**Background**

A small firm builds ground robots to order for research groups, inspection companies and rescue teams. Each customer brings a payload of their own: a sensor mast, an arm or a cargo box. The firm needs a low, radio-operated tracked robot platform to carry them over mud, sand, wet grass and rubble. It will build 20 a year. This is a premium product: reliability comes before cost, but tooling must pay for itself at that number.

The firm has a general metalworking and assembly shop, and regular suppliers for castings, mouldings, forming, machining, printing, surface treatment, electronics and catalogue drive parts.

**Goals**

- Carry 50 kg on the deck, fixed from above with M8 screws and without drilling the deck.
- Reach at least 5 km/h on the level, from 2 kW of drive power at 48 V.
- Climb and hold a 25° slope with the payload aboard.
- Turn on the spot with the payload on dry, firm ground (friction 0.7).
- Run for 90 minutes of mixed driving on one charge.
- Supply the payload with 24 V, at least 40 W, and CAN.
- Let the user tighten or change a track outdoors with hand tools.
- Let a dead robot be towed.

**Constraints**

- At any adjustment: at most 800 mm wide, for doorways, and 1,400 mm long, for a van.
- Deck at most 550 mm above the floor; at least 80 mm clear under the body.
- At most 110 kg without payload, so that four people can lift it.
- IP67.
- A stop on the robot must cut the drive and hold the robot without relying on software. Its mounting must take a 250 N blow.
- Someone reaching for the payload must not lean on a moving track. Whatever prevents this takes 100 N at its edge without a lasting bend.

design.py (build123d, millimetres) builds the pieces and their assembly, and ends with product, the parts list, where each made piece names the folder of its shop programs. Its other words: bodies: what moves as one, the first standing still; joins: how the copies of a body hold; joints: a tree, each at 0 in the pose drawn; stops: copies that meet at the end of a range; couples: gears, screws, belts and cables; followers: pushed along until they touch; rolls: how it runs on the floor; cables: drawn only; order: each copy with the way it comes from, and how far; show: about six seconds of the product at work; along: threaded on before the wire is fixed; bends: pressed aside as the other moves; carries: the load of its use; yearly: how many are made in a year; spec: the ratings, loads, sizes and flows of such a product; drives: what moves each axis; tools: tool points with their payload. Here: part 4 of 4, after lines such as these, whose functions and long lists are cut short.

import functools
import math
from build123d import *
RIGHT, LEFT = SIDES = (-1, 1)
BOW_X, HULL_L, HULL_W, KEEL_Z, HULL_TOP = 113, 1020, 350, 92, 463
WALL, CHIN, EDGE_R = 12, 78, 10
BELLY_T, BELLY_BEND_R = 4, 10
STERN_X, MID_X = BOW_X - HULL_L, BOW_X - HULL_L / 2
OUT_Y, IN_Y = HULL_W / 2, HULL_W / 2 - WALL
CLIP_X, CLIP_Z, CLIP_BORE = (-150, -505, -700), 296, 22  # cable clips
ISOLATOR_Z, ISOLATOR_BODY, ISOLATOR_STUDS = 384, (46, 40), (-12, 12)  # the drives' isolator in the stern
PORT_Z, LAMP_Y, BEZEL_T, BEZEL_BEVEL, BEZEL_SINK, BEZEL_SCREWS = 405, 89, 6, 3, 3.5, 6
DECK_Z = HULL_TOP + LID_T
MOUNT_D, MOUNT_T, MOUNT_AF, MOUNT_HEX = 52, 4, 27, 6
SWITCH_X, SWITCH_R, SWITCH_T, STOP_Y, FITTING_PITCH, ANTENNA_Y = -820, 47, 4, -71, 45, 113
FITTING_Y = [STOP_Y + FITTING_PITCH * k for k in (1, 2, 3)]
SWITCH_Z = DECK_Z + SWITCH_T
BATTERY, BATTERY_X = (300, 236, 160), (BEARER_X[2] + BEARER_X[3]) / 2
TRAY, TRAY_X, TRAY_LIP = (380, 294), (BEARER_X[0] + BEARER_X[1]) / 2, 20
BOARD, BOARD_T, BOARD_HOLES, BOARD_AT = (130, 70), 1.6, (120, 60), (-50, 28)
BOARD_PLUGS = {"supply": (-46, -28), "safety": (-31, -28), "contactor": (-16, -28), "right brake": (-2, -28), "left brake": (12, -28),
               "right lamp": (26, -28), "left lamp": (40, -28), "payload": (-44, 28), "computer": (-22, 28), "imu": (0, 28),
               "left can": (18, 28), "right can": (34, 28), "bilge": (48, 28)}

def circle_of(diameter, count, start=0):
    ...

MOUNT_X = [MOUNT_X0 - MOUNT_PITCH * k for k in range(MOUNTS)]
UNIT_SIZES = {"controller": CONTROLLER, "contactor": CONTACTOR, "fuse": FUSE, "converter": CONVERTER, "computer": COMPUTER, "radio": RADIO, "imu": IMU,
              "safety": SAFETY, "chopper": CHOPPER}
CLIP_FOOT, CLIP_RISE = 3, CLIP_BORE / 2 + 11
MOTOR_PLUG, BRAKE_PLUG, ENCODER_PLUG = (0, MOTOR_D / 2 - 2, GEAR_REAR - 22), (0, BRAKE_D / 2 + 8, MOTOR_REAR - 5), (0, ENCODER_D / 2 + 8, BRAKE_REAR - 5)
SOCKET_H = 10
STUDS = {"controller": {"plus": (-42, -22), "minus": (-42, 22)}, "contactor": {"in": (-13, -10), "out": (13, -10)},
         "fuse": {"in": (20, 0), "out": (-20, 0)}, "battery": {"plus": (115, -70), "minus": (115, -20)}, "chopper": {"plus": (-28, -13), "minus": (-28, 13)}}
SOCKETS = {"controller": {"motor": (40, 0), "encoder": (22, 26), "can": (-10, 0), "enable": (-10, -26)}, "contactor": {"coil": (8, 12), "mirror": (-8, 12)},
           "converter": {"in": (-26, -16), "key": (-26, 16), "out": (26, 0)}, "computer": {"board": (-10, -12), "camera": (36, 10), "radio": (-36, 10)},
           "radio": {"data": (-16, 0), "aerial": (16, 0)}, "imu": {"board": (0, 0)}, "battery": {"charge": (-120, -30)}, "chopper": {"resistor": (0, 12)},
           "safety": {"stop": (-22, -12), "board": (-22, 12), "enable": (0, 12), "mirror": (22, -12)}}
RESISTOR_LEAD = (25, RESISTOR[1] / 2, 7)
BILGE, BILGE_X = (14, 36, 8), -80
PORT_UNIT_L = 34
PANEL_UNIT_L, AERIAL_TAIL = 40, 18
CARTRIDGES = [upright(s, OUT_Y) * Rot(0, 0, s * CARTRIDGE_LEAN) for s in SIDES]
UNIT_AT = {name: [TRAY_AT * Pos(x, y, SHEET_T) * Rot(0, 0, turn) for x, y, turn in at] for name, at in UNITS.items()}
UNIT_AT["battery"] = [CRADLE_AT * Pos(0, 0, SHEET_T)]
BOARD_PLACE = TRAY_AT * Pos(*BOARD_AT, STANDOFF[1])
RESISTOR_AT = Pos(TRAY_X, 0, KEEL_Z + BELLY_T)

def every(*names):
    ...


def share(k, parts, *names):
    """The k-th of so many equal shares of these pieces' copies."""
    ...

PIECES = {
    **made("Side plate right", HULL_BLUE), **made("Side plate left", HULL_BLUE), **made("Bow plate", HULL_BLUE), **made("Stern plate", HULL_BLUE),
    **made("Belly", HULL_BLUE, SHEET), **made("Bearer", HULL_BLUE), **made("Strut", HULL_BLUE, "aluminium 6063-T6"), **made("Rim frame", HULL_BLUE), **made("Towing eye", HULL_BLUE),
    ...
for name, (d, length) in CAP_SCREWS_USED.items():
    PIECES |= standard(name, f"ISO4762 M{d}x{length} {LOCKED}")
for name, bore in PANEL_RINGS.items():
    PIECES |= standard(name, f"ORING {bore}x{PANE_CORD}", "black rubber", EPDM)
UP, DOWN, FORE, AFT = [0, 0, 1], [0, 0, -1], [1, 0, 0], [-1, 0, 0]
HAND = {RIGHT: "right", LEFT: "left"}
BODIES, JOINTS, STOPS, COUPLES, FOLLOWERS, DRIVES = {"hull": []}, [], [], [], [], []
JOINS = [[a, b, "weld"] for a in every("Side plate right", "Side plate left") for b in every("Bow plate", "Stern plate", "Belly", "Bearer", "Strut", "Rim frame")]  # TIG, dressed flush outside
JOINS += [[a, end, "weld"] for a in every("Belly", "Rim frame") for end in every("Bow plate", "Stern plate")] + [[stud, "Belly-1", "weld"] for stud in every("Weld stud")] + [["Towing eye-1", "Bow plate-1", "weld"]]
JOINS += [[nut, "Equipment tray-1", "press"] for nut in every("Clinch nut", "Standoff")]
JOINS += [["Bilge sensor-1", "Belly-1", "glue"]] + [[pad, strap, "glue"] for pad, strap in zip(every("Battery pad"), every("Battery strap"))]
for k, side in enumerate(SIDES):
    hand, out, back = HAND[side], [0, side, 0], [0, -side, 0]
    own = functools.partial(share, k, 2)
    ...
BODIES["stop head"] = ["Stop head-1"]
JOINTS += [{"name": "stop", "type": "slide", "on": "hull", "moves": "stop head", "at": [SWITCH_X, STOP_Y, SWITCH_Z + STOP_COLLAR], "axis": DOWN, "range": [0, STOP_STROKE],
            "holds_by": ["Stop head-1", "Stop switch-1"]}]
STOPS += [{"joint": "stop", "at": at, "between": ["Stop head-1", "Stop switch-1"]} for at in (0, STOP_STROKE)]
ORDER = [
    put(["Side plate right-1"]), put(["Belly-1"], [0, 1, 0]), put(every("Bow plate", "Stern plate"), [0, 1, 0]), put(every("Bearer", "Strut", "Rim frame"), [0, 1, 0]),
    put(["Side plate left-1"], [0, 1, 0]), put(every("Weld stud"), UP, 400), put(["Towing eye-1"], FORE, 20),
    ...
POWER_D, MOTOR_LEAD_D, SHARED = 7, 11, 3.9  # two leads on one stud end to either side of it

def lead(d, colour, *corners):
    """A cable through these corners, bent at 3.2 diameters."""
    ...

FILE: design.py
def terminal(unit, name, copy=0, aside=0):
    x, y = (STUDS.get(unit, {}) | SOCKETS.get(unit, {}))[name]
    height = BATTERY[2] if unit == "battery" else UNIT_SIZES[unit]["body"][2]
    return tuple((UNIT_AT[unit][copy] * Pos(x, y + aside, height + SOCKET_H)).position)


def board_plug(name):
    return tuple((BOARD_PLACE * Pos(*BOARD_PLUGS[name], BOARD_T)).position)


def arch(d, colour, start, end, height, *via):
    return lead(d, colour, start, *[(x, y, height) for x, y, *_ in (start, *via, end)], end)


def in_clip(side, seat, x):
    """One of four places side by side in the clips along a wall."""
    across, up = circle_of(10, 4, 45)[seat]
    return (x, side * (IN_Y - CLIP_BORE / 2 - 2 - across), CLIP_Z + CLIP_RISE + up)


LOOP_X, LOOP_Z = (-838, -852, -866), (350, 300, 215)  # behind the battery; each loop lets the lid be lifted by 300


def service_loop(y, depth, lane, to_y, to_z):
    """Down from a deck fitting, across and up again."""
    x, (neck, top, bottom) = LOOP_X[lane], LOOP_Z
    return [(SWITCH_X, y, SWITCH_Z - depth), (SWITCH_X, y, neck), (x, y, top), (x, y, bottom), (x, to_y, bottom), (x, to_y, to_z)]


def from_deck(d, colour, y, depth, lane, side, seat, end, sag):
    """Through its service loop, then along a wall."""
    last = in_clip(side, seat, CLIP_X[1] + 22 + 12 * seat)
    return lead(d, colour, *service_loop(y, depth, lane, *last[1:]), last, (*end[:2], last[2] - sag), end)


def from_bow(d, colour, y, side, seat, end):
    rear, last = BOW_X - WALL - PORT_UNIT_L, in_clip(side, seat, CLIP_X[0] - 30)
    return lead(d, colour, (rear, y, PORT_Z), (rear - 35, y, PORT_Z), in_clip(side, seat, CLIP_X[0] + 40), last, (*end[:2], last[2] + 8), end)


def from_isolator(stud, seat, run_on, end):
    """Past the deck's leads, then along the right wall."""
    x, z = STERN_X + WALL + ISOLATOR_BODY[1] + SOCKET_H, ISOLATOR_Z + stud
    first, last = in_clip(RIGHT, seat, CLIP_X[2] - 35 + stud), in_clip(RIGHT, seat, CLIP_X[1] + run_on)
    return lead(POWER_D, "red", (x, 0, z), (x + 55, 0, z), first, last, (*end[:2], last[2]), end)


def from_resistor(end, height):
    """Out from under the tray, and up beside it."""
    x, y, z = (RESISTOR_AT * Pos(*RESISTOR_LEAD)).position
    gap = (TRAY[1] / 2 + IN_Y) / 2
    return lead(5, "white", (x, y, z), (x, gap, z), (x, gap, height), (end[0], gap, height), (*end[:2], height), end)


def motor_plug(k, at):
    return tuple((CARTRIDGES[k] * Pos(*at)).position)


CHARGE_INLET = terminal("battery", "charge")

CABLES = [
    arch(POWER_D, "red", terminal("battery", "plus"), terminal("fuse", "in"), 312),
    from_isolator(ISOLATOR_STUDS[1], 0, 22, terminal("fuse", "out")),
    from_isolator(ISOLATOR_STUDS[0], 3, 140, terminal("contactor", "in", aside=-SHARED)),
    arch(POWER_D, "red", terminal("contactor", "out", aside=-SHARED), terminal("controller", "plus", 0, -SHARED), 206),
    arch(POWER_D, "red", terminal("contactor", "out", aside=SHARED), terminal("controller", "plus", 1), 222),
    arch(POWER_D, "black", terminal("battery", "minus", aside=-SHARED), terminal("controller", "minus", 0, SHARED), 310),
    arch(POWER_D, "black", terminal("battery", "minus", aside=SHARED), terminal("controller", "minus", 1, SHARED), 336),
    arch(4, "red", terminal("contactor", "in", aside=SHARED), terminal("converter", "in", aside=-2.5), 214),
    arch(4, "black", terminal("controller", "minus", 0, -SHARED), terminal("converter", "in", aside=2.5), 190),
    arch(4, "red", terminal("controller", "plus", 0, SHARED), terminal("chopper", "plus"), 174),
    arch(4, "black", terminal("controller", "minus", 1, -SHARED), terminal("chopper", "minus"), 174),
    from_resistor(terminal("chopper", "resistor"), 208),
    arch(4, "yellow", terminal("safety", "board"), board_plug("safety"), 200, (-400, -8)),
    arch(3, "yellow", terminal("safety", "mirror"), terminal("contactor", "mirror"), 196),
    arch(3, "yellow", terminal("safety", "enable", aside=-2.5), terminal("controller", "enable", 0), 230),
    arch(3, "yellow", terminal("safety", "enable", aside=2.5), terminal("controller", "enable", 1), 238),
    arch(3, "yellow", *[(SWITCH_X + 6, y, SWITCH_Z - PANEL_UNIT_L) for y in (FITTING_Y[2], STOP_Y)], SWITCH_Z - PANEL_UNIT_L - 15),  # the key's start contact
    arch(5, "orange", terminal("converter", "out"), board_plug("supply"), 176),
    arch(3, "grey", terminal("contactor", "coil"), board_plug("contactor"), 198),
    arch(4, "violet", terminal("computer", "board"), board_plug("computer"), 176),
    arch(4, "blue", terminal("computer", "radio"), terminal("radio", "data"), 180),
    arch(3, "violet", terminal("imu", "board"), board_plug("imu"), 188),
    arch(3, "grey", (BILGE_X, 0, KEEL_Z + BELLY_T + BILGE[2]), board_plug("bilge"), 170, (-250, 10)),
    lead(5, "orange", *service_loop(FITTING_Y[0], PANEL_UNIT_L, 1, STOP_Y, 320), (*CHARGE_INLET[:2], 320), CHARGE_INLET),
    from_deck(4, "yellow", STOP_Y, PANEL_UNIT_L, 0, RIGHT, 1, terminal("safety", "stop"), -10),
    from_deck(5, "violet", FITTING_Y[1], PANEL_UNIT_L, 0, LEFT, 3, board_plug("payload"), 30),
    from_deck(4, "grey", FITTING_Y[2], PANEL_UNIT_L, 1, LEFT, 0, terminal("converter", "key"), 12),
    from_deck(3, "black", ANTENNA_Y, AERIAL_TAIL, 2, LEFT, 1, terminal("radio", "aerial"), -20),
    from_bow(4, "blue", 0, LEFT, 1, terminal("computer", "camera")),
]
for k, side in enumerate(SIDES):
    CABLES += [
        arch(MOTOR_LEAD_D, "orange", motor_plug(k, MOTOR_PLUG), terminal("controller", "motor", k), 292),
        arch(5, "green", motor_plug(k, ENCODER_PLUG), terminal("controller", "encoder", k), 246),
        arch(3, "grey", motor_plug(k, BRAKE_PLUG), board_plug(f"{HAND[side]} brake"), 262 + 6 * k, (-250, side * 30)),
        arch(3, "violet", terminal("controller", "can", k), board_plug(f"{HAND[side]} can"), 184 + 6 * k),
        from_bow(3.5, "white", side * LAMP_Y, side, 3, board_plug(f"{HAND[side]} lamp")),
    ]

product = {
    "name": "Tracked robot platform",
    "yearly": 20,
    "pieces": PIECES,
    "bodies": BODIES,
    "joins": JOINS,
    "joints": JOINTS,
    "stops": STOPS,
    "couples": COUPLES,
    "followers": FOLLOWERS,
    "bends": [[f"Track-{k + 1}", ring] for k in (0, 1) for ring in share(k + 2, 4, "Rim ring")],
    "drives": DRIVES,
    "rolls": {"along": FORE, "wheels": [[f"{HAND[side]} {wheel}", f"{wheel.title()} sprocket-{k + 1}"] for k, side in enumerate(SIDES) for wheel in ("drive", "idler")], "driven_by": "right drive"},
    "tools": [{"on": "Lid-1", "at": [MOUNT_X[2], 0, DECK_Z + MOUNT_T + MOUNT_HEX], "payload_kg": 50}],
    "carries": [{"on": every("Deck mount"), "newtons": 490}],
    "cables": CABLES,
    "order": ORDER,
    "show": [
        {"move": {"right drive": 360, "left drive": 360}, "seconds": 2},
        {"move": {"right drive": 540, "left drive": 180}, "seconds": 1.5},
        {"move": {"right drive": 0, "left drive": 0}, "seconds": 2},
    ],
    "spec": {
        "grams": 94000,
        "volts": 48, "watts": 2000, "ip": 67,
        "loads": [{"joint": "right drive", "newton_metres": 150}, {"on": "Idler axle-1", "newtons": 1600, "way": FORE}],  # peak torque; both runs of a taut track
    },
}
